Hello,

We make pneumatic cylinders and grippers for machine builders. More and more of them ask for a slide that can stop anywhere, not only at its ends. Please design an electric slider actuator: a motor-driven table that runs along a bolted-down body, carries fixtures between stations and does light pushing.

The stations are 130 mm apart, and we want some travel beyond each for teaching. Fixture and part weigh up to 60 kg, with their centre of mass up to 80 mm to any side of the table's middle. The slide always lies level. It must push 200 N, move the full load at 80 mm/s and return a 20 kg empty fixture at 250 mm/s. It should come back to a taught point within 0.1 mm, loaded or empty. It makes a move every ten seconds, two shifts a day. If the controller loses its place and the table runs into an end at full speed, nothing may break.

The space is 450 mm long, 190 wide and 75 high, cables not counted. One fitter has to hold it in place, so 6 kg at most. Power is 24 V DC, 5 A. The halls are dry, 5 to 40 °C, but cardboard dust and chips settle on everything. Fingers must be kept off the drive (IP20).

Our plates exist already. The machine plate takes M6 bolts on 150 mm along by 76 across, with two 6 mm pins 120 apart, in line with one row of bolts and centred between them. The fixture plate has M8 bolts on 60 along by 58 across, and two 6 mm pins 58 apart on its cross centre line.

We expect 5,000 a year at a works cost of 280 euros. Longer strokes will follow, and we can't pay for new shaping tools for each length. Assembly is by bench fitters with hand tools and a small arbor press.

Regards

**Design reasoning**

**What the stations and the load ask for**

130 mm between stations plus 10 mm for teaching at each end gives 150 mm of stroke. I add 3 mm at each end before the stops, so the table travels 156 mm between bumpers.

60 kg is 589 N; I design the table for 700 N. With the mass 80 mm off centre, the moment is 589 × 0.08 = 47 N m. For thrust I take 235 N.

**1. A ball screw pushes the table**

A toothed belt pulling the table directly is the simple rival. Even on a small 24-tooth, 3 mm pitch pulley (11.5 mm radius), 200 N needs 2.3 N m, so it would need a gearbox. A ball screw of 10 mm lead needs 235 × 0.010 / (2π × 0.9) = 0.42 N m.

The lead is bracketed on both sides. At 5 mm, the 250 mm/s return needs 3,000 rpm, where a stepper has little torque left. At 20 mm, 200 N already needs 0.71 N m. At 10 mm the return is 1,500 rpm. A rolled 16 mm screw is bought; a ground one would strain the cost aim.

**2. The motor lies beside the body**

A 56 mm square stepper with encoder holds 1.2 N m. I count on half of that running, 0.6 N m. An 86 mm square frame exceeds the 75 mm height.

In line, the motor doesn't fit the length. The screw's bearing journal ends 380 mm from the far end; a 21 mm shaft and a 76 mm motor make 477 mm before any coupling. On top of the 54 mm body it is far too high. So it lies alongside, and a 9 mm wide belt on two equal 24-tooth pulleys, 78 mm apart, turns the screw. Belt pull is 0.42 / 0.0115 = 37 N.

**3. One wide rail under the screw**

Two 16 mm guide rods beside the screw would be cheaper. Over 328 mm, 300 N on each bends them 0.33 mm if they rest in their ends and 0.08 mm if ideally clamped, which takes most or all of the 0.1 mm between loaded and empty. A 33 mm wide rail, screwed to the floor along its length, is supported throughout.

Two carriages, 54 mm apart, carry the table. With the load off centre lengthwise, the worse one takes 47 / 0.054 + 295 = about 1,170 N against a rating of 5 kN. Off centre sideways, one edge of the rail takes 47 / 0.033 + 295 = about 1,720 N, shared by both carriages. Beside the neck, the table's 3.9 mm web then bends at (56 / 0.058 + 350) × 13 / (106 × 3.9² / 6) = about 64 MPa under 700 N; 6063-T6 yields at about 170.

The heights stack up from the machine plate:
- rail seat 5 mm, carriage tops 22 mm
- nut 22.5 to 50.5 mm
- body top 53.8 mm, table top 68 mm

**4. A steel band closes the slot**

The table's 32 mm neck needs a 34 mm slot along the body. Brushes would part around the neck and let fine dust in. A 40 mm stainless band lies on magnet strips instead. An acetal shoe at each end of the table lifts it 6 mm and it runs through a passage in the table; a nylon bar at each end lays it back.

The band is 0.1 mm thick and bends to a 32 mm radius: 190,000 × 0.1 / 64 = about 300 MPa. Thicker strip raises that in proportion.

**5. Fixed at the motor end, free at the other**

A matched pair of angular contact bearings in the drive housing takes thrust both ways, held by a shoulder and a threaded ring. At the far end the screw's journal slides in its bearing, because 328 mm of aluminium outgrows the steel screw by about 0.08 mm over 20 K. On a steel machine, the 201 mm of aluminium from the body's round pin hole to the fixed bearings and the 53 mm from the nut's flange to the table's middle still shift a taught point by 254 × 0.0000115 × 35 = 0.10 mm from 5 to 40 °C.

Two 4 mm pins set the housing on the body. The nut has 0.25 mm of play all round in the table and is tightened with the table next to the fixed bearings, so it finds the screw's axis.

**6. Rubber stops, also used for homing**

A 10 mm urethane bumper stands at each end. The controller homes by creeping against one and sensing the stall, which saves a switch and its cable. But a stall at 0.6 N m pushes with 340 N and sinks about 0.23 mm into the rubber, so a stall at half that torque moves home, and every taught point, by 0.11 mm. So the stall only finds the right turn of the screw, and the encoder's index pulse, once a turn, gives the exact point. With 1,000 lines a turn it repeats within 10 / 1,000 = 0.01 mm. The pulse takes two of the eight cores in the encoder cable. The belt must go on so that the pulse comes about half a turn from the stall, or home can jump by a whole turn, 10 mm. I estimate that 45 kg (the 20 kg fixture, the table and the inertia of the turning parts) arriving at 300 mm/s, with the motor and screw still driving it, stops in about 2.3 mm with 3.4 kN. The end cover would touch the housing at 2.8 mm.

At the far end that blow goes through three ribs in the end cap to two M5 screws and a lower corner. Prying may load a screw to 6.6 kN, or 6,600 / 14.2 = 465 MPa, so they are class 8.8.

**Making it without a new tool for each stroke**

- **Body and table:** extruded 6063-T6, sawn, machined and anodised. A cast body would need a die for each length. In steel the body would weigh about 3.4 kg instead of 1.2 and break the 6 kg limit.
- **End cap, drive housing, pulley case:** die-cast A380, the same for every stroke. This asks for draft, cored bosses and stock on the seats.
- **Motor plate:** milled 6061-T6, for a true pilot bore.
- **Lid, band clamps, cable anchor:** blanked sheet, with webs wider than the thickness.
- **Motor cover, end covers, shoes, bars:** injection-moulded, with even walls.
- **Grommet and bumpers:** compression-moulded rubber.
- **Bearing retainer and collar:** turned steel.
- **Dust band:** sheared from slit spring strip with rounded edges.
- **Bought:** rail and carriages, screw and nut, bearings, lock nut, motor, pulleys, belt, magnets, pins, screws and washers.

**Putting it together around the screw**

1. Glue the magnets into the body and press in the housing pins.
2. Screw the table to the carriages on their rail, slide the group into the body and fix the rail from below with fourteen M4 screws.
3. Slide in the screw with its nut, left loose.
4. Fit the shoes, thread the band, fit the end covers with the bars staked in them.
5. Fit the drive housing with its bumper, then bearings, retainer, collar and lock nut.
6. Run the table to the fixed bearings and tighten the nut through the open end.
7. Fit the end cap with bearing and bumper, run the table there, tighten the cap and clamp the band.
8. Fit the screw's pulley, the pulley case, then the motor on its plate.
9. Run the table against the bumper used for homing and turn the motor half a turn past its index pulse, which a test lamp on the encoder cable shows while a 5 V supply feeds the encoder. Fit the belt, tension it by sliding the plate (1.5 mm each way) and close the lid.
10. Fit grommet and cable anchor, tie the cables, snap on the motor cover.

**Check against the brief**

| Target | Verdict |
| --- | --- |
| 130 mm plus teaching | met: 150 mm |
| 60 kg, 80 mm off centre | met by calculation: table bent to 64 of 170 MPa at 700 N, carriages loaded to less than half of their rating |
| Push 200 N | not shown yet: 235 N takes 0.42 N m plus the drag of preload, seals and belt; the 0.6 N m must be checked on the motor's torque curve |
| 80 and 250 mm/s | to be tested: 480 and 1,500 rpm, motor torque at speed |
| Return within 0.1 mm | open: heat alone can use up the 0.1 mm, so the controller must correct for it, by a temperature sensor that the body still needs, and the nut's drawing must limit its play; to be tested: home repeats within 0.01 mm on the index pulse, where rubber alone could shift it by 0.11 mm; a full motor step is 0.05 mm |
| A move every 10 s, two shifts | to be tested: band wear and grease life, at about 190 km a year |
| Survive an end blow | to be tested |
| 450 × 190 × 75 mm | met: 406 over the lid screws, 164 over the grommet with the belt at full take-up, 68 high |
| 6 kg | met: about 5 kg |
| 24 V, 5 A | to be tested: about 100 W peak, 4.2 A |
| 5 to 40 °C | the screw is free to grow, but taught points shift, as above; motor heating to be tested |
| Dust, IP20 | to be tested |
| Bolt and pin patterns | met: M6 on 150 × 76, pins 120 apart; M8 on 60 × 58, pins 58 apart |
| 280 euros | not costed: parts and tools must be quoted before release; served by the rolled screw, sawn profiles, shared castings and homing without a switch |
| No new tools for each stroke | met: profiles and band are cut to length |
| Hand tools and arbor press | open until the buyer describes the press: met only if it takes a heated tip, to stake the bars, and opens over 400 mm, for the screw's bearings; with a smaller one, the fitters need a hand-held staking iron, and a nut and sleeves to pull the bearings on by the lock nut's thread, and tap the housing pins in; either way they need a 5 V supply and a test lamp to set the belt |

Trade-offs I accept, and two open points:
- The end cap hangs on two screws, so their class and 4 N m tightening matter.
- Open: there is only about 0.5 mm between the estimated overrun and the end cover touching the housing. If the blow test at 40 °C uses it up, the end cover must become shorter.
- The screw runs back without current and there is no brake, which suits level use only.
- The band keeps out dust, not liquid, and is a wear part.
- Open: fixture screws may enter the table 13 mm at most; longer ones can reach the body. Pins may enter 7 mm. The buyer must tell us the lengths of theirs.

design.py (build123d, millimetres) builds the pieces and their assembly, and ends with product, the parts list, where each made piece names the folder of its shop programs. Its other words: bodies: what moves as one, the first standing still; joins: how the copies of a body hold; joints: a tree, each at 0 in the pose drawn; flexible: thin and springy; stops: copies that meet at the end of a range; couples: gears, screws, belts and cables; order: each copy with the way it comes from, and how far; show: about six seconds of the product at work; stands: false if it is held, hung or bolted down; mounted: what a wall, door or bench holds; bends: pressed aside as the other moves; in_place: wound, tied or threaded where it sits; carries: the load of its use; yearly: how many are made in a year; spec: the ratings, loads, sizes and flows of such a product; harnesses: wires and cables with their ends, holds and runs, cut to length. Part 1 of 2:

FILE: design.py
"""Ball screw slider actuator: 150 mm stroke, 10 mm lead, stepper beside the body."""

import math

from build123d import *

# x runs from the end cap to the pulley case. Outlines are corners (y, z, radius), hole patterns are (y, z) or (x, y).

CLEAR = {3: 3.4, 4: 4.5, 5: 5.5, 6: 6.6}  # ISO 273 clearance holes
PITCH = {3: 0.5, 4: 0.7, 5: 0.8, 8: 1.25, 30: 1}
STOCK = 0.4  # on faces that are machined
LEAD_IN = 0.4  # chamfer at the mouth of each seat
ROOMY_M5 = 5.8  # ISO 273 coarse, so that the screws locate neither housing nor cap
DRAFT, CORE_DRAFT, BORE_DRAFT, MOULD_DRAFT = 1, 2, 1.5, 0.5  # die castings outside, inside and at seats, mouldings


def four(u, v, centre=(0, 0)):
    """The corners of a u x v pattern."""
    return [(centre[0] + a * u / 2, centre[1] + b * v / 2) for a, b in ((-1, -1), (1, -1), (1, 1), (-1, 1))]


def mirrored(half):
    return half + [(-u, v, r) for u, v, r in reversed(half)]


def rectangle(u0, u1, v0, v1, r=0):
    return [(u0, v0, r), (u1, v0, r), (u1, v1, r), (u0, v1, r)]


def slope(degrees):
    return math.tan(math.radians(degrees))


# Stations along the axis
CAP_L, BODY_L, HOUSING_L, CASE_L, LID_T = 13, 328, 31, 30.5, 1
HOUSING_X = CAP_L + BODY_L
CASE_X = HOUSING_X + HOUSING_L
TRAVEL, LEAD = 156, 10  # between the bumpers: 150 of stroke and 3 over at each end
TABLE_X = CAP_L + (BODY_L + TRAVEL) / 2
AXIS_Z = 36.5  # ball screw

# Body
BODY_W, LEDGE_Z, TOP_W, TOP_Z = 90, 31, 60.5, 53.8
RECESS_Z, RECESS_DEEP = (10.5, 25.5), 1.5
MOUNT_HOLES = four(150, 76, (BODY_L - 135, 0))  # for M6
BASE_DOWELS = [(MOUNT_HOLES[0][0] + 15, MOUNT_HOLES[0][1]), (MOUNT_HOLES[1][0] - 15, MOUNT_HOLES[1][1])]  # 6 H9 hole and slot underneath
SLOT_W, LIP_Z, UPPER_W, STEP_Z, LOWER_W, FLOOR_Z = 34, 51.2, 54, 28.8, 64.5, 6.5  # channel
SEAT_Z, SEAT_W = 5, 33.2  # rail seat; its -y flank is the datum shoulder
MAGNET_W, MAGNET_T = 2.5, 1.2
CAP_SCREWS, EARTH = [(37.5, 23.5), (-37.5, 7.5)], (37.5, 7.5)  # the earth hole is tapped M4
HOUSING_SCREWS, END_THREAD = four(73, 14, (0, 19)), 14
PIN_D, PIN_L, PIN_IN, PIN_SLOT = 4.008, 12, 8, 5  # two ISO 8734 pins, 4 m6, locate the housing
PIN_PRESS, PIN_SLIP = 3.98, 4.02  # reamed in the body and in the housing
HOUSING_PINS = [(y, (HOUSING_SCREWS[0][1] + HOUSING_SCREWS[3][1]) / 2) for y, _ in HOUSING_SCREWS[:2]]

# Wide profile rail, size 17, tapped from below
RAIL_L, RAIL_W, RAIL_H, RAIL_THREAD = 280, 33, 9, 7
RAIL_BORE, RAIL_SINK = 8.2, 2.4  # for its screws' heads, in the body's underside
RAIL_HOLES = [(x, y) for x in range(-120, 121, 40) for y in (-9, 9)]
BLOCK_L, BLOCK_W, BLOCK_H, BLOCK_FLANGE = 51, 60, 17, 6
BLOCK_AT, BLOCK_HOLES = (-27, 27), four(26, 53)

# Table
TABLE_L, TABLE_W, TABLE_Z, UNDER_Z, SKIRT_Z, SKIRT_W = 106, 74, 68, 54.6, 53.3, 67
LOAD_HOLES = four(60, 58)  # M8, for screws that go in 13 at most
DOWEL_D, DOWEL_DEEP, DOWEL_SLOT, TABLE_DOWELS = 6, 7, 7, [(0, 29), (0, -29)]  # 6 H9 hole and slot, for ISO 8734 pins
NECK_W, SHOULDER_Z, SADDLE_W, FOOT_W, FOOT_T, CHANNEL_W = 32, 50.3, 41, 63, 6, 18
BLOCK_SEAT_W, BLOCK_SEAT_DEEP = 60.2, 1.5  # its -y flank is the datum shoulder for both blocks
PASSAGE_W, PASSAGE_Z = 42, (58.5, 64.5)  # for the band
NUT_SEAT_D, NUT_SEAT_L, TABLE_THREAD = 28.5, 35, 12  # the nut finds the screw's axis in this seat before it is tightened
FOOT_Z = SEAT_Z + BLOCK_H
FOOT_HOLES = [(at + x, y) for at in BLOCK_AT for x, y in BLOCK_HOLES]

# End covers, shoes and sliding bars; x from the table's end
COVER_L, COVER_NOSE_W, COVER_WALL, COVER_R = 32, 70.5, 2, 1.8
RAMP_X, RAMP_W, RAMP_NOSE_W, RAMP_DROP = 4, 40, 35, 4.2
COVER_SCREWS, COVER_SEAT, COVER_BORE = [(-28, 61), (28, 61)], 26.5, 8.5
TUNNEL_W, COVER_SLOT, COVER_RIB = 45, 5, 1.5  # each screw lies between two ribs, which carry its head to the table
PEG_D, PEG_HOLE, SHOE_PEGS, BAR_PEGS = 2.5, 2.7, [(-12, 56.2), (12, 56.2)], [(-12, 57.6), (12, 57.6)]
COVER_PEGS, COVER_PEG = [(-24, 65), (24, 65)], 2.5
SHOE_L, SHOE_W, SHOE_PEG = 11, 36, 4
TAB_W, TAB_T, TAB_Z, TAB_PLAY = 49, 2, (55, 58), 0.3  # the end cover traps the shoe by its tabs
BAR_T, BAR_H, BAR_GAP, STAKE_D, STAKE_H = 3.5, 6.4, 0.6, 4.5, 1.2  # the bar rides clear of the lying band

# Dust band and clamps
BAND_W, BAND_T = 40, 0.1  # thin enough to stay under its fatigue limit in the wave
BAND_LIFT, BAND_R, BAND_ANGLE = 6, 32, 18  # its way through the table
CLAMP_L, CLAMP_W, CLAMP_T, CLAMP_PITCH, CLAMP_OFF = 55, 7.5, 1.2, 44, 6.5
BAND_L = BODY_L + 2 * CLAMP_OFF + CLAMP_W
BAND_RUN = (BAND_LIFT - 2 * BAND_R * (1 - math.cos(math.radians(BAND_ANGLE)))) / math.sin(math.radians(BAND_ANGLE))

# End cap and drive housing
WALL, CORE_R = 3, 0.8
CAP_Z, CAP_R, CAP_BORE, CAP_SINK = 0.5, 2, 10.6, 4.2
LABEL_W, LABEL_H, LABEL_Z, LABEL_DEEP = 20, 8, 22, 0.5
BOSS_D, BOSS_CAST = 31, 32.4  # the bumpers stand on these bosses
CAP_FRONT, CAP_SCREW_BOSS, CAP_RIB = 4, 16, 4.5
CAP_RIBS = [((0, AXIS_Z), at) for at in CAP_SCREWS] + [((0, 27), EARTH)]  # carry the bumper's blow to both screws and the heel
HOUSING_W, HOUSING_Z, HOUSING_R, SLOPE_Z, SLOPE_L = 90.5, (0.8, 64.2), 3, 53.3, 15
POCKET_W, POCKET_L, POCKET_R = 61, 11.5, 5
FRONT_WALL, SIDE_WALL, SHOULDER_X, PAD_Z, BEARING_BOSS_D = 4, 2.5, 6, 49.5, 37.5
HOUSING_FLOOR_Z = 5.5  # the pulley case closes on this wall
CASE_SCREWS, CASE_THREAD = four(48, 44, (0, 34)), 10

# Bearings (bore, outside, width) and what holds them
FIXED, FAR = (12, 28, 8), (12, 24, 6)  # 7001 matched pair back to back, 6901
RETAINER_D, RETAINER_L, RETAINER_THREAD, RETAINER_BORE = 30, 7, 6.5, 17.5  # M30 x 1, screwed against the outer rings
RETAINER_NOSE, RETAINER_RELIEF, RETAINER_STEP = 27.6, 24.4, 1
SPANNER_D, SPANNER_DEEP, SPANNER_HOLES = 3, 4, [(-11.5, 0), (11.5, 0)]
RETAINER_X = SHOULDER_X + 2 * FIXED[2]
RETAINER_END = RETAINER_X + RETAINER_L
COLLAR_D, COLLAR_BORE, COLLAR_L, LOCK_NUT_L = 17, 12.05, 7.5, 8

# Ball screw 16 x 10; its ends and its slim flanged nut are bought to drawing
SCREW_D, SCREW_L, JOURNAL_L, JOURNAL_THREAD, DRIVE_L, FAR_JOURNAL = 16, 326, 33, 11, 20, 9
NUT_D, NUT_L, FLANGE_D, FLANGE_T, NUT_PCD = 28, 43, 46, 10, 38
NUT_HOLES = four(NUT_PCD * math.cos(math.radians(30)), NUT_PCD / 2)
JOURNAL_TIGHT = 0.012
SHAFT_D, SHAFT_FLAT = 8, 0.5  # both pulley seats

# Bumpers, 95 Shore A, short enough to stop an overrun within 2.5 mm
BUMPER_D, BUMPER_L, BUMPER_BORE, BUMPER_SPIGOT, BUMPER_TIGHT = 29, 10, 18, 6, 0.6
NOSE_L = (BODY_L - TRAVEL - TABLE_L) / 2 - BUMPER_L  # the housing's boss
BOSS_L = NOSE_L - FLANGE_T  # the cap's boss
FAR_X = CAP_L + BOSS_L - BUMPER_SPIGOT - FAR[2]

# Belt stage, HTD 3M
BELT_PITCH, BELT_TEETH, BELT_W, PULLEY_TEETH = 3, 76, 9, 24
HUB_L, PULLEY_FLANGE, PULLEY_FACE = 7.5, 1.2, 10.3
PULLEY_L = HUB_L + PULLEY_FACE + 2 * PULLEY_FLANGE
CENTRES = (BELT_TEETH - PULLEY_TEETH) * BELT_PITCH / 2
MOTOR_Z = 34
BELT_TILT = math.degrees(math.asin((MOTOR_Z - AXIS_Z) / CENTRES))
MOTOR_Y = CENTRES * math.cos(math.radians(BELT_TILT))

# Pulley case
CASE_Y, CASE_Z, CASE_R, STEP_Y, STEP_X = (-45.25, 108.25), (3.75, 64.25), 3, 45, 4.5
CASE_WALL, CASE_FRONT, CASE_OPENING, TAKE_UP = 2.5, 4, 28, 3
LID_SCREWS, LID_THREAD = four(143.5, 50.5, (sum(CASE_Y) / 2, MOTOR_Z)), 7

# Motor, NEMA 23, and its plate
MOTOR_W, MOTOR_L, MOTOR_FLANGE, PILOT_D, MOTOR_SHAFT, ENCODER_L = 56.4, 56, 5, 38.1, 21, 20
MOTOR_HOLES = four(47.14, 47.14)
PLATE_W, PLATE_T, PLATE_R, PLATE_BORE, PLATE_SCREWS = 57.7, 8, 4, 38.2, four(24, 42)
CATCH_L, CATCH_DEEP = 3, 1
PAD_H, PAD_R = 0.65, 8  # lifts the cable anchor off the motor, so that a tie passes under it

# Motor cover and grommet; x from the cover's mouth, y and z from the motor's axis
HOOD_W, HOOD_L, HOOD_R, HOOD_WALL = 60.6, 95.5, 5, 1.3
SLIT_PITCH, SLIT_L, SLIT_W = 24, 15, 1
BARB_W, BARB_H = 16, 0.6
GROMMET_X, GROMMET_H, GROMMET_PROUD = (-85, -33.5), 18, 9
GROMMET_WALL, GROMMET_GRIP, GRIP_D, DOVETAIL = 1.5, 8, 4.4, 1
ANCHOR_W, ANCHOR_T, ANCHOR_NECK, ANCHOR_THREAD, TIE_X, TIE_W = 16, 2, 11, 7, -27, 5
ANCHOR_HOLES = [(-PLATE_T / 2, z) for z in (-4, 4)]
ANCHOR_Y = PLATE_W / 2 + PAD_H
PAD_FOOT = ANCHOR_W / 2 + math.sqrt(PAD_R ** 2 - (PAD_R - PAD_H) ** 2)
CABLE_D, CABLE_PITCH, CABLE_END = 5, 6, (3.5, 61)
CABLE_Y = ANCHOR_Y + ANCHOR_T + CABLE_D / 2
OUTLET_X = 66  # where the cables leave the motor
HOOD_X = CASE_X + STEP_X

BODY_SECTION = mirrored([
    (BODY_W / 2, -STOCK, 1), (BODY_W / 2, RECESS_Z[0], 0.4), (BODY_W / 2 - RECESS_DEEP, RECESS_Z[0], 0.4),
    (BODY_W / 2 - RECESS_DEEP, RECESS_Z[1], 0.4), (BODY_W / 2, RECESS_Z[1], 0.4), (BODY_W / 2, LEDGE_Z, 2),
    (TOP_W / 2, LEDGE_Z, 0.4), (TOP_W / 2, TOP_Z, 3), (SLOT_W / 2 + MAGNET_W, TOP_Z, 0),
    (SLOT_W / 2 + MAGNET_W, TOP_Z - MAGNET_T, 0), (SLOT_W / 2, TOP_Z - MAGNET_T, 0.4), (SLOT_W / 2, LIP_Z, 0.4),
    (UPPER_W / 2, LIP_Z, 3), (UPPER_W / 2, STEP_Z, 0.5), (LOWER_W / 2, STEP_Z, 1), (LOWER_W / 2, FLOOR_Z, 1),
    (RAIL_W / 2 - STOCK, FLOOR_Z, 0.4), (RAIL_W / 2 - STOCK, SEAT_Z + STOCK, 0.4)])
TABLE_SECTION = mirrored([
    (TABLE_W / 2, TABLE_Z + STOCK, 1.5), (TABLE_W / 2, SKIRT_Z, 0.5), (SKIRT_W / 2, SKIRT_Z, 0.4), (SKIRT_W / 2, UNDER_Z, 0.4),
    (NECK_W / 2, UNDER_Z, 0.5), (NECK_W / 2, SHOULDER_Z, 0.5), (SADDLE_W / 2, SHOULDER_Z, 3), (SADDLE_W / 2, FOOT_Z + FOOT_T, 1),
    (FOOT_W / 2, FOOT_Z + FOOT_T, 1), (FOOT_W / 2, FOOT_Z - BLOCK_SEAT_DEEP, 0.4), (CHANNEL_W / 2, FOOT_Z - BLOCK_SEAT_DEEP, 0.4),
    (CHANNEL_W / 2, AXIS_Z + CHANNEL_W / 2, 8.5)])
PASSAGE = rectangle(-PASSAGE_W / 2, PASSAGE_W / 2, *PASSAGE_Z, 1)
LID_OUTLINE = rectangle(*CASE_Y, *CASE_Z, CASE_R)
CLAMP_OUTLINE = rectangle(-CLAMP_W / 2, CLAMP_W / 2, -CLAMP_L / 2, CLAMP_L / 2, 1)
CLAMP_HOLES = [(0, -CLAMP_PITCH / 2), (0, CLAMP_PITCH / 2)]
ANCHOR_OUTLINE = [(x, z, 1) for z, x, _ in mirrored([
    (ANCHOR_W / 2, -0.2, 0), (ANCHOR_W / 2, TIE_X + TIE_W / 2, 0), (ANCHOR_NECK / 2, TIE_X + TIE_W / 2, 0),
    (ANCHOR_NECK / 2, TIE_X - TIE_W / 2, 0), (ANCHOR_W / 2, TIE_X - TIE_W / 2, 0), (ANCHOR_W / 2, GROMMET_X[1] + 0.3, 0)])]
LOW = (Align.CENTER, Align.CENTER, Align.MIN)
HIGH = (Align.CENTER, Align.CENTER, Align.MAX)
FLIP = Rot(180, 0, 0)


def outline(corners):
    with BuildSketch() as flat:
        with BuildLine():
            FilletPolyline(*[c[:2] for c in corners], radius=[c[2] for c in corners], close=True)
        make_face()
    return flat.face()


def disc(d, at=(0, 0)):
    with BuildSketch() as flat:
        with Locations(at):
            Circle(d / 2)
    return flat.face()


def prism(face, start, end, draft=0):
    """A section in y and z, drawn along x from start to end and narrowing by the draft."""
    face = Plane.YZ.offset(start) * face
    with BuildPart() as bar:
        extrude(face if end > start else -face, abs(end - start), taper=draft)
    return bar.part


def facing(x, way, places):
    """Places (y, z) on a face at x that looks along +x or -x."""
    return [Pos(x, y, z) * Rot(0, 90 * way, 0) for y, z in places]


def cored(corners, bosses, r=1.5, ribs=()):
    """The sections of a die's core: an outline less its bosses (diameter, place) and ribs (width, from, to), with round corners."""
    with BuildSketch() as flat:
        add(outline(corners))
        for d, at in bosses:
            add(disc(d, at), mode=Mode.SUBTRACT)
        add(flat.faces().sort_by(SortBy.AREA)[-1], mode=Mode.REPLACE)
        for width, start, end in ribs:
            SlotArc(Edge.make_line(start, end), width, mode=Mode.SUBTRACT)
        fillet(flat.vertices(), r)
    return flat.faces()


def lead_in(d, x, way):
    """The chamfer at the mouth of a seat on the screw's axis, in a face at x that looks along +x or -x."""
    return prism(disc(d + 2 * LEAD_IN, (0, AXIS_Z)), x, x - 2 * way * LEAD_IN, 45)


def dowel_holes(hole, slot):
    """A round hole, and a slot that points at it."""
    with BuildSketch() as flat:
        add(disc(DOWEL_D, hole))
        with Locations(slot):
            SlotOverall(DOWEL_SLOT, DOWEL_D, rotation=90 * (hole[0] == slot[0]))
    return flat.sketch


def make_body():
    with BuildPart() as body:
        add(prism(outline(BODY_SECTION), 0, BODY_L))
        add(prism(outline(rectangle(-RAIL_W / 2, SEAT_W - RAIL_W / 2, SEAT_Z, FLOOR_Z + 1)), 0, BODY_L), mode=Mode.SUBTRACT)
        split(bisect_by=Plane.XY)
        with Locations(*MOUNT_HOLES):
            Hole(CLEAR[6] / 2)
        extrude(dowel_holes(*BASE_DOWELS), DOWEL_DEEP, mode=Mode.SUBTRACT)
        with Locations(*[Pos(BODY_L / 2 + x, y) * FLIP for x, y in RAIL_HOLES]):
            CounterBoreHole(CLEAR[4] / 2, RAIL_BORE / 2, RAIL_SINK, FLOOR_Z)
        with Locations(*facing(BODY_L, 1, HOUSING_PINS)):
            Hole(PIN_PRESS / 2, PIN_IN + 1)
        with Locations(*facing(0, -1, CAP_SCREWS), *facing(BODY_L, 1, HOUSING_SCREWS)):
            Hole(5 / 2, END_THREAD)
    return body.part


def make_table():
    end = TABLE_L / 2
    with BuildPart() as table:
        add(prism(outline(TABLE_SECTION), -end, end))
        add(prism(outline(PASSAGE), -end, end), mode=Mode.SUBTRACT)
        add(prism(outline(rectangle(-BLOCK_W / 2, BLOCK_SEAT_W - BLOCK_W / 2, 0, FOOT_Z)), -end, end), mode=Mode.SUBTRACT)
        split(bisect_by=Plane.XY.offset(TABLE_Z), keep=Keep.BOTTOM)
        with Locations(*[(x, y, TABLE_Z) for x, y in LOAD_HOLES]):
            Hole(8 / 2, TABLE_Z - SKIRT_Z)
        extrude(Pos(0, 0, TABLE_Z) * dowel_holes(*TABLE_DOWELS), -DOWEL_DEEP, mode=Mode.SUBTRACT)
        with Locations(*[(x, y, FOOT_Z + FOOT_T / 2) for x, y in FOOT_HOLES]):
            Cylinder(3 / 2, FOOT_T, mode=Mode.SUBTRACT)
        with Locations(*facing(-end, -1, [(0, AXIS_Z)])):
            Hole(NUT_SEAT_D / 2, NUT_SEAT_L)
        add(lead_in(NUT_SEAT_D, -end, -1), mode=Mode.SUBTRACT)
        with Locations(*facing(-end, -1, [(y, AXIS_Z + z) for y, z in NUT_HOLES] + COVER_SCREWS), *facing(end, 1, COVER_SCREWS)):
            Hole(4 / 2, TABLE_THREAD)
        with Locations(*facing(end, 1, SHOE_PEGS + COVER_PEGS), *facing(-end, -1, SHOE_PEGS + COVER_PEGS)):
            Hole(PEG_HOLE / 2, SHOE_PEG + 1)
    return table.part


def ramp(sunk=0):
    """The trough that the ramp cuts in an end cover, or the same so much lower."""
    with BuildPart() as trough:
        for x, w, z in ((RAMP_X, RAMP_W, TABLE_Z), (COVER_L, RAMP_NOSE_W, TABLE_Z - RAMP_DROP)):
            with BuildSketch(Plane.YZ.offset(x)):
                add(outline(mirrored([(w / 2, z - sunk, 2), (w / 2 + 8, z - sunk + 8, 0)])))
        loft(ruled=True)
    return trough.part


def end_cover_room():
    """What the core forms in an end cover: the band's tunnel, a slot and a pocket at each screw, notches for the shoe's tabs."""
    nose, top = COVER_L - COVER_WALL, TABLE_Z - COVER_WALL
    with BuildPart() as room:
        add(prism(outline(rectangle(-TUNNEL_W / 2, TUNNEL_W / 2, SKIRT_Z - 2, top, 1)), 0, nose, MOULD_DRAFT))
        add(ramp(COVER_WALL + 0.3), mode=Mode.SUBTRACT)
        y, low = COVER_SCREWS[1][0], UNDER_Z + COVER_WALL
        for inner, outer, deep in ((y - COVER_SLOT / 2, y + COVER_SLOT / 2, COVER_SEAT - 2.5), (y + COVER_SLOT / 2 + COVER_RIB, TABLE_W / 2 - COVER_WALL - 0.4, 20)):
            for side in (-1, 1):
                add(prism(outline(rectangle(side * inner, side * outer, low, top, 1)), 0, deep, MOULD_DRAFT))
        add(prism(outline(rectangle(-TAB_W / 2 - 0.5, TAB_W / 2 + 0.5, SKIRT_Z - 1, TAB_Z[1] + 0.5, 0.5)), 0, TAB_T + TAB_PLAY, 1))
    return room.part


def make_end_cover(staked=True):
    nose = COVER_L - COVER_WALL
    head, high = (STAKE_D, STAKE_H) if staked else (PEG_D, STAKE_H * (STAKE_D / PEG_D) ** 2)
    with BuildPart() as cover:
        with BuildSketch(Plane.XY.offset(SKIRT_Z - 1)):
            plan = [(TABLE_W / 2, 0, 0), (COVER_NOSE_W / 2, COVER_L - 1.3, 4), (PASSAGE_W / 2, COVER_L, 0)]
            add(outline([(x, y, r) for y, x, r in mirrored(plan)]))
        extrude(amount=TABLE_Z - SKIRT_Z + 2)
        add(prism(outline(rectangle(-TABLE_W, TABLE_W, SKIRT_Z, TABLE_Z)), 0, COVER_L, MOULD_DRAFT), mode=Mode.INTERSECT)
        add(ramp(), mode=Mode.SUBTRACT)
        top = [e for e in cover.edges() if e.center().X > 1 and e.center().Z > TABLE_Z - RAMP_DROP - 1]
        fillet([e for e in top if e.center().X > nose - 1 or abs(e.center().Y) > RAMP_W / 2 + 5], COVER_R)  # flanks and nose
        add(prism(outline(rectangle(-SKIRT_W / 2 + 0.3, SKIRT_W / 2 - 0.3, SKIRT_Z - 2, UNDER_Z + 0.3)), COVER_L, 0, MOULD_DRAFT), mode=Mode.SUBTRACT)
        add(end_cover_room(), mode=Mode.SUBTRACT)
        for at in COVER_SCREWS:
            add(prism(disc(COVER_BORE + 0.2, at), COVER_L, COVER_SEAT, 1), mode=Mode.SUBTRACT)
            add(prism(disc(CLEAR[4], at), 1, COVER_SEAT), mode=Mode.SUBTRACT)
        for at in COVER_PEGS:
            add(prism(disc(PEG_D, at), 0, -COVER_PEG))
        for at in BAR_PEGS:  # heat-staked over the sliding bar
            add(prism(disc(PEG_D, at), nose, nose - BAR_T))
            add(prism(disc(head, at), nose - BAR_T, nose - BAR_T - high))
    return cover.part


def band_line():
    """The band's underside from the table's end down to the body: ends of two arcs and the slope between."""
    a, top = math.radians(BAND_ANGLE), TOP_Z + BAND_LIFT
    dx, dz, run = BAND_R * math.sin(a), BAND_R * (1 - math.cos(a)), BAND_RUN * math.cos(a)
    return [(0, top), (dx, top - dz), (dx + run, TOP_Z + dz), (2 * dx + run, TOP_Z)]


def make_dust_band():
    """A flat strip, drawn as it lies sprung through the table. x from the table's middle."""
    crest, knee, heel, foot = [(TABLE_L / 2 + x, z) for x, z in band_line()]
    start = CAP_L + (BODY_L - BAND_L) / 2 - TABLE_X
    with BuildPart() as band:
        with BuildSketch(Plane.XZ):
            with BuildLine() as under:
                RadiusArc(crest, knee, BAND_R)
                Line(knee, heel)
                RadiusArc(heel, foot, -BAND_R)
                Line((0, crest[1]), crest)
                mirror(about=Plane.YZ)
                Line(foot, (start + BAND_L, TOP_Z))
                Line((-foot[0], TOP_Z), (start, TOP_Z))
                offset(under.wire(), BAND_T, side=Side.LEFT)
            make_face()
        extrude(amount=BAND_W / 2, both=True)
    return band.part


def make_band_shoe():  # lifts the band into the table
    crest, knee, heel, _ = band_line()
    tip = (SHOE_L, knee[1] - (SHOE_L - knee[0]) * slope(BAND_ANGLE))
    with BuildPart() as shoe:
        with BuildSketch(Plane.XZ) as side:
            with BuildLine():
                RadiusArc(crest, knee, BAND_R)
                Polyline(knee, tip, (SHOE_L, UNDER_Z + 0.2), (0, UNDER_Z), crest)
            make_face()
            fillet(side.vertices().group_by(Axis.X)[-1], 0.8)
        extrude(amount=SHOE_W, both=True)
        add(prism(outline(rectangle(-SHOE_W / 2, SHOE_W / 2, TOP_Z - 1, TABLE_Z)), 0, SHOE_L, 1), mode=Mode.INTERSECT)
        for y in (-SHOE_W / 2 - 4, 0, SHOE_W / 2 + 4):  # cored out beside the pegs
            add(prism(outline(rectangle(y - 8, y + 8, TOP_Z - 1, UNDER_Z + 1.8, 0.5)), SHOE_L, TAB_T, 1), mode=Mode.SUBTRACT)
        add(prism(outline(rectangle(-TAB_W / 2, TAB_W / 2, *TAB_Z, 0.5)), 0, TAB_T, 1))
        for at in SHOE_PEGS:
            add(prism(disc(PEG_D, at), 0, -SHOE_PEG))
        chamfer(shoe.edges().group_by(Axis.X)[0], 0.4)
    return shoe.part


def make_sliding_bar():  # lays the band back on the magnets
    bottom = TOP_Z + BAND_T + BAR_GAP
    with BuildPart() as bar:
        add(prism(outline(rectangle(-BAND_W / 2, BAND_W / 2, bottom, bottom + BAR_H)), -BAR_T / 2, BAR_T / 2))
        fillet(bar.edges().filter_by(Axis.Y).group_by(Axis.Z)[0], 1.5)
        with Locations(*facing(0, 1, BAR_PEGS)):
            Hole(PEG_HOLE / 2)
    return bar.part


def stamping(corners, thickness, holes):
    with BuildPart() as sheet:
        with BuildSketch():
            add(outline(corners))
            for d, at in holes:
                add(disc(d, at), mode=Mode.SUBTRACT)
        extrude(amount=thickness)
    return sheet.part


CLAMP = (CLAMP_OUTLINE, CLAMP_T, [(CLEAR[3], at) for at in CLAMP_HOLES])
LID = (LID_OUTLINE, LID_T, [(CLEAR[3], at) for at in LID_SCREWS])
ANCHOR = (ANCHOR_OUTLINE, ANCHOR_T, [(CLEAR[3], at) for at in ANCHOR_HOLES])


def make_band_clamp():
    return stamping(*CLAMP)


def make_case_lid():
    return stamping(*LID)


def make_cable_anchor():  # the cables are tied to its neck
    return stamping(*ANCHOR)


def end_cap_room():
    """What the core forms in the end cap."""
    side, upper, back = BODY_W / 2 - WALL, TOP_W / 2 - WALL, CAP_L + STOCK
    corners = mirrored([(side, CAP_Z + WALL, 0), (side, LEDGE_Z - WALL, 0), (upper, LEDGE_Z - WALL, 0), (upper, PAD_Z, 0)])
    bosses = [(BOSS_CAST, (0, AXIS_Z)), (9, EARTH)] + [(CAP_SCREW_BOSS, at) for at in CAP_SCREWS]
    with BuildPart() as room:
        add([prism(pocket, back, CAP_FRONT, 3) for pocket in cored(corners, bosses, ribs=[(CAP_RIB, *ends) for ends in CAP_RIBS])])
        fillet(room.faces().group_by(Axis.X)[0].edges(), CORE_R)
        add(prism(disc(3.2, EARTH), back, 4, CORE_DRAFT))
        add(prism(disc(FAR[1] - 2 * STOCK, (0, AXIS_Z)), CAP_L + BOSS_L + STOCK, WALL, CORE_DRAFT))
        for at in CAP_SCREWS:
            add(prism(disc(ROOMY_M5 + 0.7, at), back, CAP_SINK, CORE_DRAFT))
    return room.part


def end_cap_casting():
    back = CAP_L + STOCK
    corners = mirrored([(BODY_W / 2, CAP_Z, 0), (BODY_W / 2, LEDGE_Z, 0), (TOP_W / 2, LEDGE_Z, 0.8), (TOP_W / 2, TOP_Z + STOCK, 0)])
    with BuildPart() as cap:
        add(prism(outline(corners), back, 0, DRAFT))
        long = [e for e in cap.edges() if 1 < e.center().X < CAP_L and (abs(e.center().Y) > TOP_W / 2 + 2 or e.center().Z > LEDGE_Z + 2)]
        fillet(cap.faces().sort_by(Axis.X)[0].edges() + long, CAP_R)
        add(prism(disc(BOSS_CAST, (0, AXIS_Z)), back, back + BOSS_L, CORE_DRAFT))
        add(end_cap_room(), mode=Mode.SUBTRACT)
        for at in CAP_SCREWS:
            add(prism(disc(CAP_BORE, at), 0, CAP_SINK, 3), mode=Mode.SUBTRACT)
        add(prism(outline(rectangle(-LABEL_W / 2, LABEL_W / 2, LABEL_Z - LABEL_H / 2, LABEL_Z + LABEL_H / 2)), 0, LABEL_DEEP, 10), mode=Mode.SUBTRACT)
    return cap.part


def joint_stock(start, end):
    """What is milled away round a bumper's boss, down to the joint with the body."""
    with BuildSketch() as flat:
        Rectangle(2 * BODY_W, 2 * BODY_W)
        add(disc(BOSS_D, (0, AXIS_Z)), mode=Mode.SUBTRACT)
    return prism(flat.face(), start, end)


def make_end_cap():
    with BuildPart() as cap:
        add(end_cap_casting())
        split(bisect_by=Plane.XY.offset(TOP_Z), keep=Keep.BOTTOM)
        split(bisect_by=Plane.YZ.offset(CAP_L + BOSS_L), keep=Keep.BOTTOM)
        add(joint_stock(CAP_L, CAP_L + BOSS_L), mode=Mode.SUBTRACT)
        add(prism(disc(FAR[1], (0, AXIS_Z)), FAR_X, CAP_L + BOSS_L), mode=Mode.SUBTRACT)  # N7 for bearing 6901, and the bumper's seat
        add(lead_in(FAR[1], CAP_L + BOSS_L, 1), mode=Mode.SUBTRACT)
        with Locations(*facing(0, -1, [EARTH])):
            Hole(4 / 2, CAP_L)
        with Locations(*[(CAP_L - CLAMP_OFF, y, TOP_Z) for _, y in CLAMP_HOLES]):
            Hole(3 / 2, TOP_Z - PAD_Z + 1)
    return cap.part


def housing_slope(sunk=0):
    """All that lies above the housing's sloping face, or above a plane so far behind it."""
    rise = (HOUSING_Z[1] - 0.3 - SLOPE_Z) / SLOPE_L
    z = SLOPE_Z - sunk * math.hypot(1, rise)
    with BuildPart() as wedge:
        with BuildSketch(Plane.XZ):
            Polygon((-2, z - 2 * rise), (HOUSING_L, z + HOUSING_L * rise), (-2, z + HOUSING_L * rise), align=None)
        extrude(amount=HOUSING_W, both=True)
    return wedge.part


def housing_pocket(left=0):
    """The pocket for the band clamp; as cast, so much is left on walls and floor, with draft."""
    half, lean = POCKET_W / 2 - left, CORE_DRAFT * bool(left)
    narrow = half - POCKET_L * slope(lean)
    with BuildPart() as pocket:
        with BuildSketch(Plane.XY.offset(TOP_Z + left).rotated((0, -lean, 0))):
            add(outline([(-2, -half, 0), (POCKET_L - left, -narrow, POCKET_R), (POCKET_L - left, narrow, POCKET_R), (-2, half, 0)]))
        extrude(amount=15, dir=(0, 0, 1))
    return pocket.part


def housing_room():
    """What the core forms in the housing."""
    side, low, high, rib = HOUSING_W / 2 - SIDE_WALL, HOUSING_FLOOR_Z, HOUSING_Z[1] - WALL, 3.5
    top, axis = RETAINER_END + STOCK, (0, AXIS_Z)
    (y, lower), (_, upper) = CASE_SCREWS[1:3]
    section = mirrored([  # the bosses of the case's screws are ribs on floor and roof
        (y - rib, low, 2), (y - rib, lower + rib, 3.4), (y + rib, lower + rib, 3.4), (y + rib, low, 2), (side, low, 2),
        (side, high, 2), (y + rib, high, 2), (y + rib, upper - rib, 3.4), (y - rib, upper - rib, 3.4), (y - rib, high, 2)])
    with BuildPart() as room:
        add(prism(outline(section), HOUSING_L + STOCK, FRONT_WALL, CORE_DRAFT))
        fillet(room.faces().sort_by(Axis.X)[0].edges(), CORE_R)
        add(housing_slope(WALL), mode=Mode.SUBTRACT)
        add(prism(outline(rectangle(-POCKET_W / 2 - WALL, POCKET_W / 2 + WALL, PAD_Z, high + 5, 3)), 0, POCKET_L + WALL, CORE_DRAFT), mode=Mode.SUBTRACT)
        add(prism(disc(BEARING_BOSS_D, axis), FRONT_WALL, top, BORE_DRAFT), mode=Mode.SUBTRACT)
        add(prism(disc(FIXED[1] - STOCK, axis), top, SHOULDER_X + STOCK, BORE_DRAFT))
        add(prism(disc(FAR[1] - STOCK, axis), SHOULDER_X + STOCK, -NOSE_L - STOCK, BORE_DRAFT))
    return room.part


def housing_casting():
    with BuildPart() as housing:
        add(prism(outline(rectangle(-HOUSING_W / 2, HOUSING_W / 2, *HOUSING_Z)), HOUSING_L + STOCK, -STOCK, DRAFT))
        add(housing_slope(), mode=Mode.SUBTRACT)
        fillet([e for e in housing.edges() if e.center().X < HOUSING_L], HOUSING_R)
        add(housing_pocket(STOCK), mode=Mode.SUBTRACT)
        add(prism(disc(BOSS_CAST, (0, AXIS_Z)), -STOCK, -NOSE_L - STOCK, DRAFT))
        add(housing_room(), mode=Mode.SUBTRACT)
    return housing.part


def make_drive_housing():
    top, axis, core = RETAINER_END, (0, AXIS_Z), RETAINER_THREAD + 1.5 * PITCH[RETAINER_D]
    with BuildPart() as housing:
        add(housing_casting())
        split(bisect_by=Plane.YZ.offset(-NOSE_L))
        split(bisect_by=Plane.YZ.offset(HOUSING_L), keep=Keep.BOTTOM)
        add(joint_stock(0, -NOSE_L), mode=Mode.SUBTRACT)
        add(housing_pocket(), mode=Mode.SUBTRACT)
        add(prism(disc(BEARING_BOSS_D, axis), top, top + 1), mode=Mode.SUBTRACT)
        with Locations(*facing(top, 1, [axis])):  # the retainer's thread, H7 for the 7001 pair, and the bumper's seat
            CounterBoreHole((RETAINER_D - PITCH[RETAINER_D]) / 2, RETAINER_D / 2, RETAINER_THREAD, core)
            CounterBoreHole(FAR[1] / 2, FIXED[1] / 2, top - SHOULDER_X)
        add([lead_in(FIXED[1], top - core, 1), lead_in(FAR[1], -NOSE_L, -1)], mode=Mode.SUBTRACT)
        with BuildSketch(Plane.YZ):  # a reamed hole and a slot for the pins
            add(disc(PIN_SLIP, HOUSING_PINS[0]))
            with Locations(HOUSING_PINS[1]):
                SlotOverall(PIN_SLOT, PIN_SLIP)
        extrude(amount=FRONT_WALL, mode=Mode.SUBTRACT)
        with Locations(*facing(HOUSING_L, 1, CASE_SCREWS)):
            Hole(4 / 2, CASE_THREAD)
        with Locations(*facing(0, -1, HOUSING_SCREWS)):
            Hole(ROOMY_M5 / 2, FRONT_WALL)
        with Locations(*[(CLAMP_OFF, y, TOP_Z) for _, y in CLAMP_HOLES]):
            Hole(3 / 2, TOP_Z - PAD_Z + 1)
    return housing.part


def case_room():
    """What the core forms in the pulley case."""
    corners = rectangle(CASE_Y[0] + CASE_WALL, CASE_Y[1] - CASE_WALL, CASE_Z[0] + CASE_WALL, CASE_Z[1] - CASE_WALL)
    seat = STEP_X + CASE_FRONT
    with BuildPart() as room:
        add(prism(cored(corners, [(6.5, at) for at in LID_SCREWS], 2.2)[0], CASE_L + STOCK, CASE_FRONT, CORE_DRAFT))
        add(prism(outline(rectangle(STEP_Y - WALL, CASE_Y[1] + 5, -5, 75)), 0, seat, 5), mode=Mode.SUBTRACT)
        fillet([e for e in room.edges() if e.center().X < seat + 0.1], CORE_R)
        add(prism(disc(CASE_OPENING + 1, (0, AXIS_Z)), CASE_FRONT, -STOCK, 5))
        for at in CASE_SCREWS:
            add(prism(disc(CLEAR[4] + 0.5, at), CASE_FRONT, -STOCK, 3))
        for d, (y, z) in [(CASE_OPENING + 1, (0, 0))] + [(CLEAR[4] + 0.5, at) for at in PLATE_SCREWS]:  # slots to tension the belt
            with BuildSketch(Plane.YZ.offset(seat)) as slot:
                with Locations((MOTOR_Y + y, MOTOR_Z + z)):
                    SlotCenterToCenter(TAKE_UP, d)
            extrude(amount=-CASE_FRONT - STOCK, taper=3)
    return room.part


def case_casting():
    with BuildPart() as case:
        add(prism(outline(LID_OUTLINE), CASE_L + STOCK, -STOCK, DRAFT))
        add(prism(outline(rectangle(STEP_Y + STOCK, CASE_Y[1] + 5, -5, 75)), -STOCK, STEP_X - STOCK, 3), mode=Mode.SUBTRACT)
        add(case_room(), mode=Mode.SUBTRACT)
    return case.part


def make_pulley_case():
    with BuildPart() as case:
        add(case_casting())
        split(bisect_by=Plane.YZ)
        split(bisect_by=Plane.YZ.offset(CASE_L), keep=Keep.BOTTOM)
        add(prism(outline(rectangle(STEP_Y, CASE_Y[1] + 5, -5, 75)), 0, STEP_X), mode=Mode.SUBTRACT)
        with Locations(*facing(CASE_L, 1, LID_SCREWS)):
            Hole(3 / 2, LID_THREAD)
    return case.part


def make_motor_plate():  # NEMA 23 mount; z = 0 lies on the pulley case
    with BuildPart() as plate:
        with BuildSketch():
            RectangleRounded(PLATE_W, PLATE_W, PLATE_R)
            add(outline(rectangle(0, ANCHOR_Y, -PAD_FOOT, PAD_FOOT)))
            with Locations(*[(PLATE_W / 2 + PAD_R, y) for y in (-PAD_FOOT, PAD_FOOT)]):
                Circle(PAD_R, mode=Mode.SUBTRACT)
            Circle(PLATE_BORE / 2, mode=Mode.SUBTRACT)
            with Locations(*MOTOR_HOLES, *PLATE_SCREWS):
                Circle(4 / 2, mode=Mode.SUBTRACT)
        extrude(amount=-PLATE_T)
        with Locations((0, -PLATE_W / 2), (0, PLATE_W / 2)):  # catches for the cover's barbs
            Box(PLATE_W, 2 * CATCH_DEEP, CATCH_L, align=HIGH, mode=Mode.SUBTRACT)
        with Locations(*facing(ANCHOR_Y, 1, [(y, z) for z, y in ANCHOR_HOLES])):
            Hole(3 / 2, ANCHOR_THREAD)
    return plate.part


def hood_box(wall):
    half = HOOD_W / 2 - wall
    with BuildPart() as box:
        add(prism(outline(rectangle(-half, half, -half, half)), 0, wall - HOOD_L, MOULD_DRAFT))
        fillet([e for e in box.edges() if e.center().X < -1], HOOD_R - wall)
    return box.part


def on_hood_side():
    """The cover's drafted outer side: origin at its mouth, y outward."""
    return Pos(0, HOOD_W / 2) * Rot(0, 0, MOULD_DRAFT)


def hood_slot():
    """The dovetailed slot in which the grommet slides, from the cover's outer side."""
    half = GROMMET_H / 2 - DOVETAIL
    with BuildPart() as slot:
        for x, wider in ((GROMMET_X[0] + DOVETAIL, 0), (0, -GROMMET_X[0] * slope(MOULD_DRAFT))):
            with BuildSketch(Plane.YZ.offset(x)):
                Polygon((0, -half - wider), (0, half + wider), (-HOOD_WALL, half + wider + DOVETAIL), (-HOOD_WALL, -half - wider - DOVETAIL), align=None)
        loft(ruled=True)
    return slot.part


def hood_slits():
    """Two slits free a snap tongue above and below."""
    mouth = SLIT_W / 2 + SLIT_L * slope(MOULD_DRAFT)
    with BuildPart() as slits:
        with BuildSketch():
            for y in (-SLIT_PITCH / 2, SLIT_PITCH / 2):
                add(outline([(0, y - mouth, 0), (0, y + mouth, 0), (-SLIT_L, y + SLIT_W / 2, 0.4), (-SLIT_L, y - SLIT_W / 2, 0.4)]))
        extrude(amount=HOOD_W / 2, both=True)
    return slits.part


def make_motor_cover():
    inner = HOOD_W / 2 - HOOD_WALL
    root, tip = PLATE_W / 2 - inner - CATCH_L, inner - BARB_H
    with BuildPart() as cover:
        add(hood_box(0))
        add(hood_box(HOOD_WALL), mode=Mode.SUBTRACT)
        add(on_hood_side() * hood_slot(), mode=Mode.SUBTRACT)
        add(hood_slits(), mode=Mode.SUBTRACT)
        with BuildSketch(Plane.XZ):  # barbs: a lead-in, and a 45 degree catch that cams the tongue off the core and off the plate
            Polygon((0, inner), (0, inner + 0.5), (root - 0.5, inner + 0.5), (root + BARB_H, tip), (root + BARB_H + 0.5, tip), align=None)
            mirror(about=Plane.XZ)
        extrude(amount=BARB_W / 2, both=True)
    return cover.part


def grommet_room():
    """The channel in which the cables run forward beside the motor."""
    half = GROMMET_H / 2 - 2
    with BuildPart() as room:
        add(prism(outline(rectangle(-HOOD_WALL, GROMMET_PROUD - GROMMET_WALL, -half, half)), GROMMET_X[0] + 2.5, GROMMET_X[1] - GROMMET_GRIP))
    return room.part


def grommet_bores():
    with BuildPart() as bores:
        for z in (-CABLE_PITCH / 2, CABLE_PITCH / 2):
            add(prism(disc(GRIP_D, (CABLE_Y - HOOD_W / 2 + 0.3, z)), GROMMET_X[1] - GROMMET_GRIP, GROMMET_X[1]))
    return bores.part


def make_cable_grommet():
    with BuildPart() as grommet:
        add(prism(outline(rectangle(0, GROMMET_PROUD, -GROMMET_H / 2, GROMMET_H / 2)), *GROMMET_X))
        fillet([e for e in grommet.edges() if e.center().Y > 1], 1)
        add(hood_slot())
        split(bisect_by=Plane.YZ.offset(GROMMET_X[1]), keep=Keep.BOTTOM)
        add(grommet_room(), mode=Mode.SUBTRACT)
        add(grommet_bores(), mode=Mode.SUBTRACT)
    return grommet.part


def make_bumper():
    with BuildPart() as bumper:
        Cylinder(BUMPER_D / 2, BUMPER_L, align=LOW)
        Cylinder((FAR[1] + BUMPER_TIGHT) / 2, BUMPER_SPIGOT, align=HIGH)
        chamfer(bumper.edges().group_by(Axis.Z)[0], 0.8)
        Hole(BUMPER_BORE / 2)
    return bumper.part


def make_bearing_retainer():  # its nose on z = 0 bears on the outer ring all round
    with BuildPart() as retainer:
        with BuildSketch(Plane.XZ):
            bore, relief, nose, r = (d / 2 for d in (RETAINER_BORE, RETAINER_RELIEF, RETAINER_NOSE, RETAINER_D))
            Polygon((bore, RETAINER_STEP), (relief, RETAINER_STEP), (relief, 0), (nose, 0), (nose, RETAINER_STEP),
                    (r, RETAINER_STEP + r - nose), (r, RETAINER_L), (bore, RETAINER_L), align=None)
        revolve(axis=Axis.Z)
        with Locations(*[(x, y, RETAINER_L) for x, y in SPANNER_HOLES]):
            Hole(SPANNER_D / 2, SPANNER_DEEP)
    return retainer.part


def make_collar():
    with BuildPart() as collar:
        Cylinder(COLLAR_D / 2, COLLAR_L, align=LOW)
        Hole(COLLAR_BORE / 2)
    return collar.part


# Bought parts, with their mounting sizes


def make_magnet_strip():
    return prism(outline(rectangle(0, MAGNET_W, TOP_Z - MAGNET_T, TOP_Z)), 0, BODY_L)


def rail_section(play=0):
    w, waist, h = RAIL_W / 2 + play, RAIL_W / 2 - 1.2 + play, RAIL_H
    return outline(mirrored([(w, 0, 0), (w, 0.45 * h, 0), (waist, 0.58 * h, 0), (waist, 0.68 * h, 0), (w, 0.8 * h, 0), (w, h + play, 0.5)]))


def make_rail():
    with BuildPart() as rail:
        add(prism(rail_section(), -RAIL_L / 2, RAIL_L / 2))
        with Locations(*RAIL_HOLES):
            Hole(4 / 2, RAIL_THREAD)
    return rail.part


def make_guide_block():
    with BuildPart() as block:
        with Locations((0, 0, BLOCK_H)):
            Box(36, BLOCK_W, BLOCK_FLANGE, align=HIGH)
        with Locations((0, 0, BLOCK_H - 0.5)):  # ball circuits and return caps
            Box(BLOCK_L, 44, BLOCK_H - 3, align=HIGH)
        add(prism(rail_section(0.15), -BLOCK_L, BLOCK_L), mode=Mode.SUBTRACT)
        with Locations(*BLOCK_HOLES):  # M4 as sold, drawn at the core, which passes M3 from below
            Hole((4 - PITCH[4]) / 2)
    return block.part


def make_ball_screw():  # z = 0 at the fixed bearings' shoulder, the drive end above; its ball track is drawn plain
    with BuildPart() as screw:
        Cylinder(SCREW_D / 2, SCREW_L, align=HIGH)
        chamfer(screw.edges().filter_by(GeomType.CIRCLE), 0.5)
        Cylinder(FIXED[0] / 2, JOURNAL_L, align=LOW)
        Cylinder(FAR[0] / 2, SCREW_L + FAR_JOURNAL, align=HIGH)  # h6: it slides in the 6901 as the body warms
        ends = screw.edges().filter_by(GeomType.CIRCLE).sort_by(Axis.Z)
        chamfer([ends[0], ends[-1]], 0.8)
        Cylinder((FIXED[0] + JOURNAL_TIGHT) / 2, 2 * FIXED[2], align=LOW)  # m5 for the 7001 pair
        Cylinder(SHAFT_D / 2, JOURNAL_L + DRIVE_L, align=LOW)
        with Locations((SHAFT_D - SHAFT_FLAT, 0, JOURNAL_L + 1)):
            Box(SHAFT_D, SHAFT_D, DRIVE_L, align=LOW, mode=Mode.SUBTRACT)
    return screw.part


def make_ball_nut():  # z = 0 at the flange's seat
    with BuildPart() as nut:
        with BuildSketch():
            Circle(FLANGE_D / 2)
            Rectangle(FLANGE_D, NUT_D, mode=Mode.INTERSECT)
            with Locations(*NUT_HOLES):
                Circle(CLEAR[4] / 2, mode=Mode.SUBTRACT)
        extrude(amount=FLANGE_T)
        Cylinder(NUT_D / 2, NUT_L - FLANGE_T, align=HIGH)
        Hole(SCREW_D / 2)
    return nut.part


def ring(bore, outside, width):
    with BuildPart() as part:
        Cylinder(outside / 2, width, align=LOW)
        Hole(bore / 2)
    return part.part


def make_fixed_outer_ring():  # with its two seals; the thick face lies on z = 0
    with BuildPart() as outer:
        add(ring(22, *FIXED[1:]))
        with Locations((0, 0, FIXED[2] / 2)):
            Torus(10, 2.4, mode=Mode.SUBTRACT)
            Cylinder(24.4 / 2, FIXED[2], align=LOW, mode=Mode.SUBTRACT)
        with Locations((0, 0, 0.4), (0, 0, FIXED[2] - 1.2)):
            add(ring(17.5, 25, 0.8))
    return outer.part


def make_fixed_inner_ring():  # with its balls
    with BuildPart() as inner:
        add(ring(FIXED[0], 17.2, FIXED[2]))
        with Locations((0, 0, FIXED[2] / 2)):
            with PolarLocations(10, 11):
                Sphere(2.3)
    return inner.part


def make_lock_nut():  # without its radial locking screws
    with BuildPart() as nut:
        add(ring(FIXED[0], 22, LOCK_NUT_L))
        chamfer(nut.edges().group_by(Axis.Z)[0].sort_by(SortBy.RADIUS)[-1], 2.5)
        with PolarLocations(11, 3):  # spanner slots
            Box(4, 3, 3 * LOCK_NUT_L, mode=Mode.SUBTRACT)
    return nut.part


def make_dowel_pin():  # ISO 8734
    with BuildPart() as pin:
        Cylinder(PIN_D / 2, PIN_L, align=LOW)
        chamfer(pin.edges().filter_by(GeomType.CIRCLE), 0.4)
    return pin.part


def make_pulley(flanged):  # the hub's end on z = 0, set screws along x and y
    with BuildPart() as pulley:
        Cylinder(16 / 2, HUB_L, align=LOW)
        if flanged:
            with Locations((0, 0, HUB_L), (0, 0, HUB_L + PULLEY_FLANGE + PULLEY_FACE)):
                Cylinder(26 / 2, PULLEY_FLANGE, align=LOW)
        with BuildSketch(Plane.XY.offset(HUB_L)):
            Circle(22.16 / 2)
            with PolarLocations(22.16 / 2, PULLEY_TEETH):
                RectangleRounded(2.56, 2, 0.88, mode=Mode.SUBTRACT)
        extrude(amount=PULLEY_FACE + 2 * PULLEY_FLANGE)
        Hole(SHAFT_D / 2)
        with Locations(*[Rot(0, 0, a) * Pos(0, 0, HUB_L / 2) * Rot(0, 90, 0) for a in (0, 90)]):
            Cylinder(4 / 2, 10, align=LOW, mode=Mode.SUBTRACT)
    return pulley.part


def make_belt():  # round a pulley at the origin and one at x = CENTRES
    r = PULLEY_TEETH * BELT_PITCH / (2 * math.pi)
    with BuildPart() as belt:
        with BuildSketch():
            with Locations((CENTRES / 2, 0)):
                SlotCenterToCenter(CENTRES, 2 * r + 1.6)
                SlotCenterToCenter(CENTRES, 2 * r - 0.76, mode=Mode.SUBTRACT)
            runs = [Pos(BELT_PITCH * (k + 0.5), side * (r - 0.65)) for k in range(round(CENTRES / BELT_PITCH)) for side in (-1, 1)]
            turns = [Pos(x, 0) * Rot(0, 0, start + 360 / PULLEY_TEETH * (k + 0.5)) * Pos(r - 0.65, 0)
                     for x, start in ((0, 90), (CENTRES, -90)) for k in range(PULLEY_TEETH // 2)]
            with Locations(*runs, *turns):
                Circle(0.88)
        extrude(amount=BELT_W / 2, both=True)
    return belt.part


def make_motor():  # the flange's face on z = 0, the cable outlet toward +x
    with BuildPart() as motor:
        Box(MOTOR_W, MOTOR_W, MOTOR_L, align=HIGH)
        chamfer(motor.edges().filter_by(Axis.Z), 4)
        with BuildSketch(Plane.XY.offset(-MOTOR_FLANGE)):  # room for the screw heads
            with PolarLocations(math.hypot(*MOTOR_HOLES[0]) + 5, 4, 45):
                SlotCenterToCenter(10, 9.6)
        extrude(amount=-MOTOR_L, mode=Mode.SUBTRACT)
        with Locations(*MOTOR_HOLES):
            Hole(5.1 / 2)
        Cylinder(PILOT_D / 2, 1.6, align=LOW)
        with Locations((0, 0, -MOTOR_L)):
            Cylinder(46 / 2, ENCODER_L, align=HIGH)
        with Locations((CABLE_Y + 2.6, 0, PLATE_T - OUTLET_X)):
            Box(20, 13, 14, align=(Align.MAX, Align.CENTER, Align.MAX))
        with Locations((0, 0, 1.6)):
            Hole(SHAFT_D / 2 + 0.1, 12)
    return motor.part


def make_motor_shaft():
    with BuildPart() as shaft:
        with Locations((0, 0, MOTOR_SHAFT)):
            Cylinder(SHAFT_D / 2, MOTOR_SHAFT + 10, align=HIGH)
        with Locations((SHAFT_D - SHAFT_FLAT, 0, MOTOR_SHAFT)):
            Box(SHAFT_D, SHAFT_D, 15, align=HIGH, mode=Mode.SUBTRACT)
    return shaft.part


def make_socket_screw(d, length):  # ISO 4762
    with BuildPart() as screw:
        Cylinder({3: 5.5, 4: 7, 5: 8.5}[d] / 2, d, align=LOW)
        Cylinder(d / 2, length, align=HIGH)
        with BuildSketch(Plane.XY.offset(d)):
            RegularPolygon({3: 2.5, 4: 3, 5: 4}[d] / 2, 6, major_radius=False)
        extrude(amount=-0.55 * d, mode=Mode.SUBTRACT)
    return screw.part


def make_button_screw():  # ISO 7380 M4x8
    with BuildPart() as screw:
        Cylinder(7.6 / 2, 2.2, align=LOW)
        fillet(screw.edges().sort_by(Axis.Z)[-1], 1.8)
        Cylinder(4 / 2, 8, align=HIGH)
        with BuildSketch(Plane.XY.offset(2.2)):
            RegularPolygon(2.5 / 2, 6, major_radius=False)
        extrude(amount=-1.3, mode=Mode.SUBTRACT)
    return screw.part

def make_pan_screw(d, length):  # ISO 7045
    head, high = {3: (5.6, 2.4), 4: (8, 3.1), 5: (9.5, 3.7)}[d]
    with BuildPart() as screw:
        Cylinder(head / 2, high, align=LOW)
        fillet(screw.edges().sort_by(Axis.Z)[-1], 0.55 * high)
        Cylinder(d / 2, length, align=HIGH)
        with Locations((0, 0, high)), PolarLocations(0, 2, angular_range=180):
            Box(0.9 * d, 0.2 * d, 0.55 * high, align=HIGH, mode=Mode.SUBTRACT)
    return screw.part


def make_set_screw():  # ISO 4026 M4x4
    with BuildPart() as screw:
        Cylinder(4 / 2, 4, align=HIGH)
        with BuildSketch():
            RegularPolygon(1, 6, major_radius=False)
        extrude(amount=-1.5, mode=Mode.SUBTRACT)
    return screw.part


def on_axis(x, y=0, z=AXIS_Z):
    """A part's z along the actuator, its x across."""
    return Pos(x, y, z) * Plane.YZ.location


PHASE = BELT_TILT + 180 / PULLEY_TEETH  # pulley grooves meet the belt's teeth
TURN = Rot(0, 0, PHASE)
NUT_X = TABLE_X - TABLE_L / 2
BEARING_X = HOUSING_X + SHOULDER_X
PULLEY_X = BEARING_X + JOURNAL_L
BELT_X = PULLEY_X + PULLEY_FLANGE + PULLEY_FACE / 2
MOTOR_AT = on_axis(HOOD_X - PLATE_T, MOTOR_Y, MOTOR_Z)
PULLEYS = [on_axis(PULLEY_X + PULLEY_L) * TURN * FLIP, on_axis(PULLEY_X - HUB_L, MOTOR_Y, MOTOR_Z) * TURN]  # the screw's has its teeth close to the bearings, the motor's its hub toward the motor
ANCHOR_AT = Pos(HOOD_X, MOTOR_Y + ANCHOR_Y, MOTOR_Z) * Rot(-90, 0, 0)
TABLE_ENDS = [Pos(TABLE_X, 0, 0) * Rot(0, 0, a) * Pos(TABLE_L / 2, 0, 0) for a in (0, 180)]
CLAMPS = [Pos(x, 0, TOP_Z + BAND_T) for x in (CAP_L - CLAMP_OFF, HOUSING_X + CLAMP_OFF)]
PLATE_AT = [(MOTOR_Y + y, MOTOR_Z + z) for y, z in PLATE_SCREWS]
WASHER_T = 0.8

if __name__ == "__main__":
    cover, shoe, bar, clamp, bumper = make_end_cover(), make_band_shoe(), make_sliding_bar(), make_band_clamp(), make_bumper()
    magnet, block, set_screw = make_magnet_strip(), make_guide_block(), make_set_screw()
    outer, inner, washer = make_fixed_outer_ring(), make_fixed_inner_ring(), ring(4.3, 9, WASHER_T)
    m3x12, m4x12, m4x20, m5x16 = (make_socket_screw(*size) for size in ((3, 12), (4, 12), (4, 20), (5, 16)))
    pan3x6, pan3x8, pan4x35, pan5x20 = (make_pan_screw(*size) for size in ((3, 6), (3, 8), (4, 35), (5, 20)))
    button, pin = make_button_screw(), make_dowel_pin()
    pair = [on_axis(BEARING_X + FIXED[2]) * FLIP, on_axis(BEARING_X + FIXED[2])]
    assembly = Compound(children=[
        Pos(CAP_L, 0, 0) * make_body(),  # Body-1
        Location() * make_end_cap(),  # End cap-1
        Pos(HOUSING_X, 0, 0) * make_drive_housing(),  # Drive housing-1
        Pos(CASE_X, 0, 0) * make_pulley_case(),  # Pulley case-1
        on_axis(CASE_X + CASE_L, 0, 0) * make_case_lid(),  # Case lid-1
        on_axis(HOOD_X, MOTOR_Y, MOTOR_Z) * make_motor_plate(),  # Motor plate-1
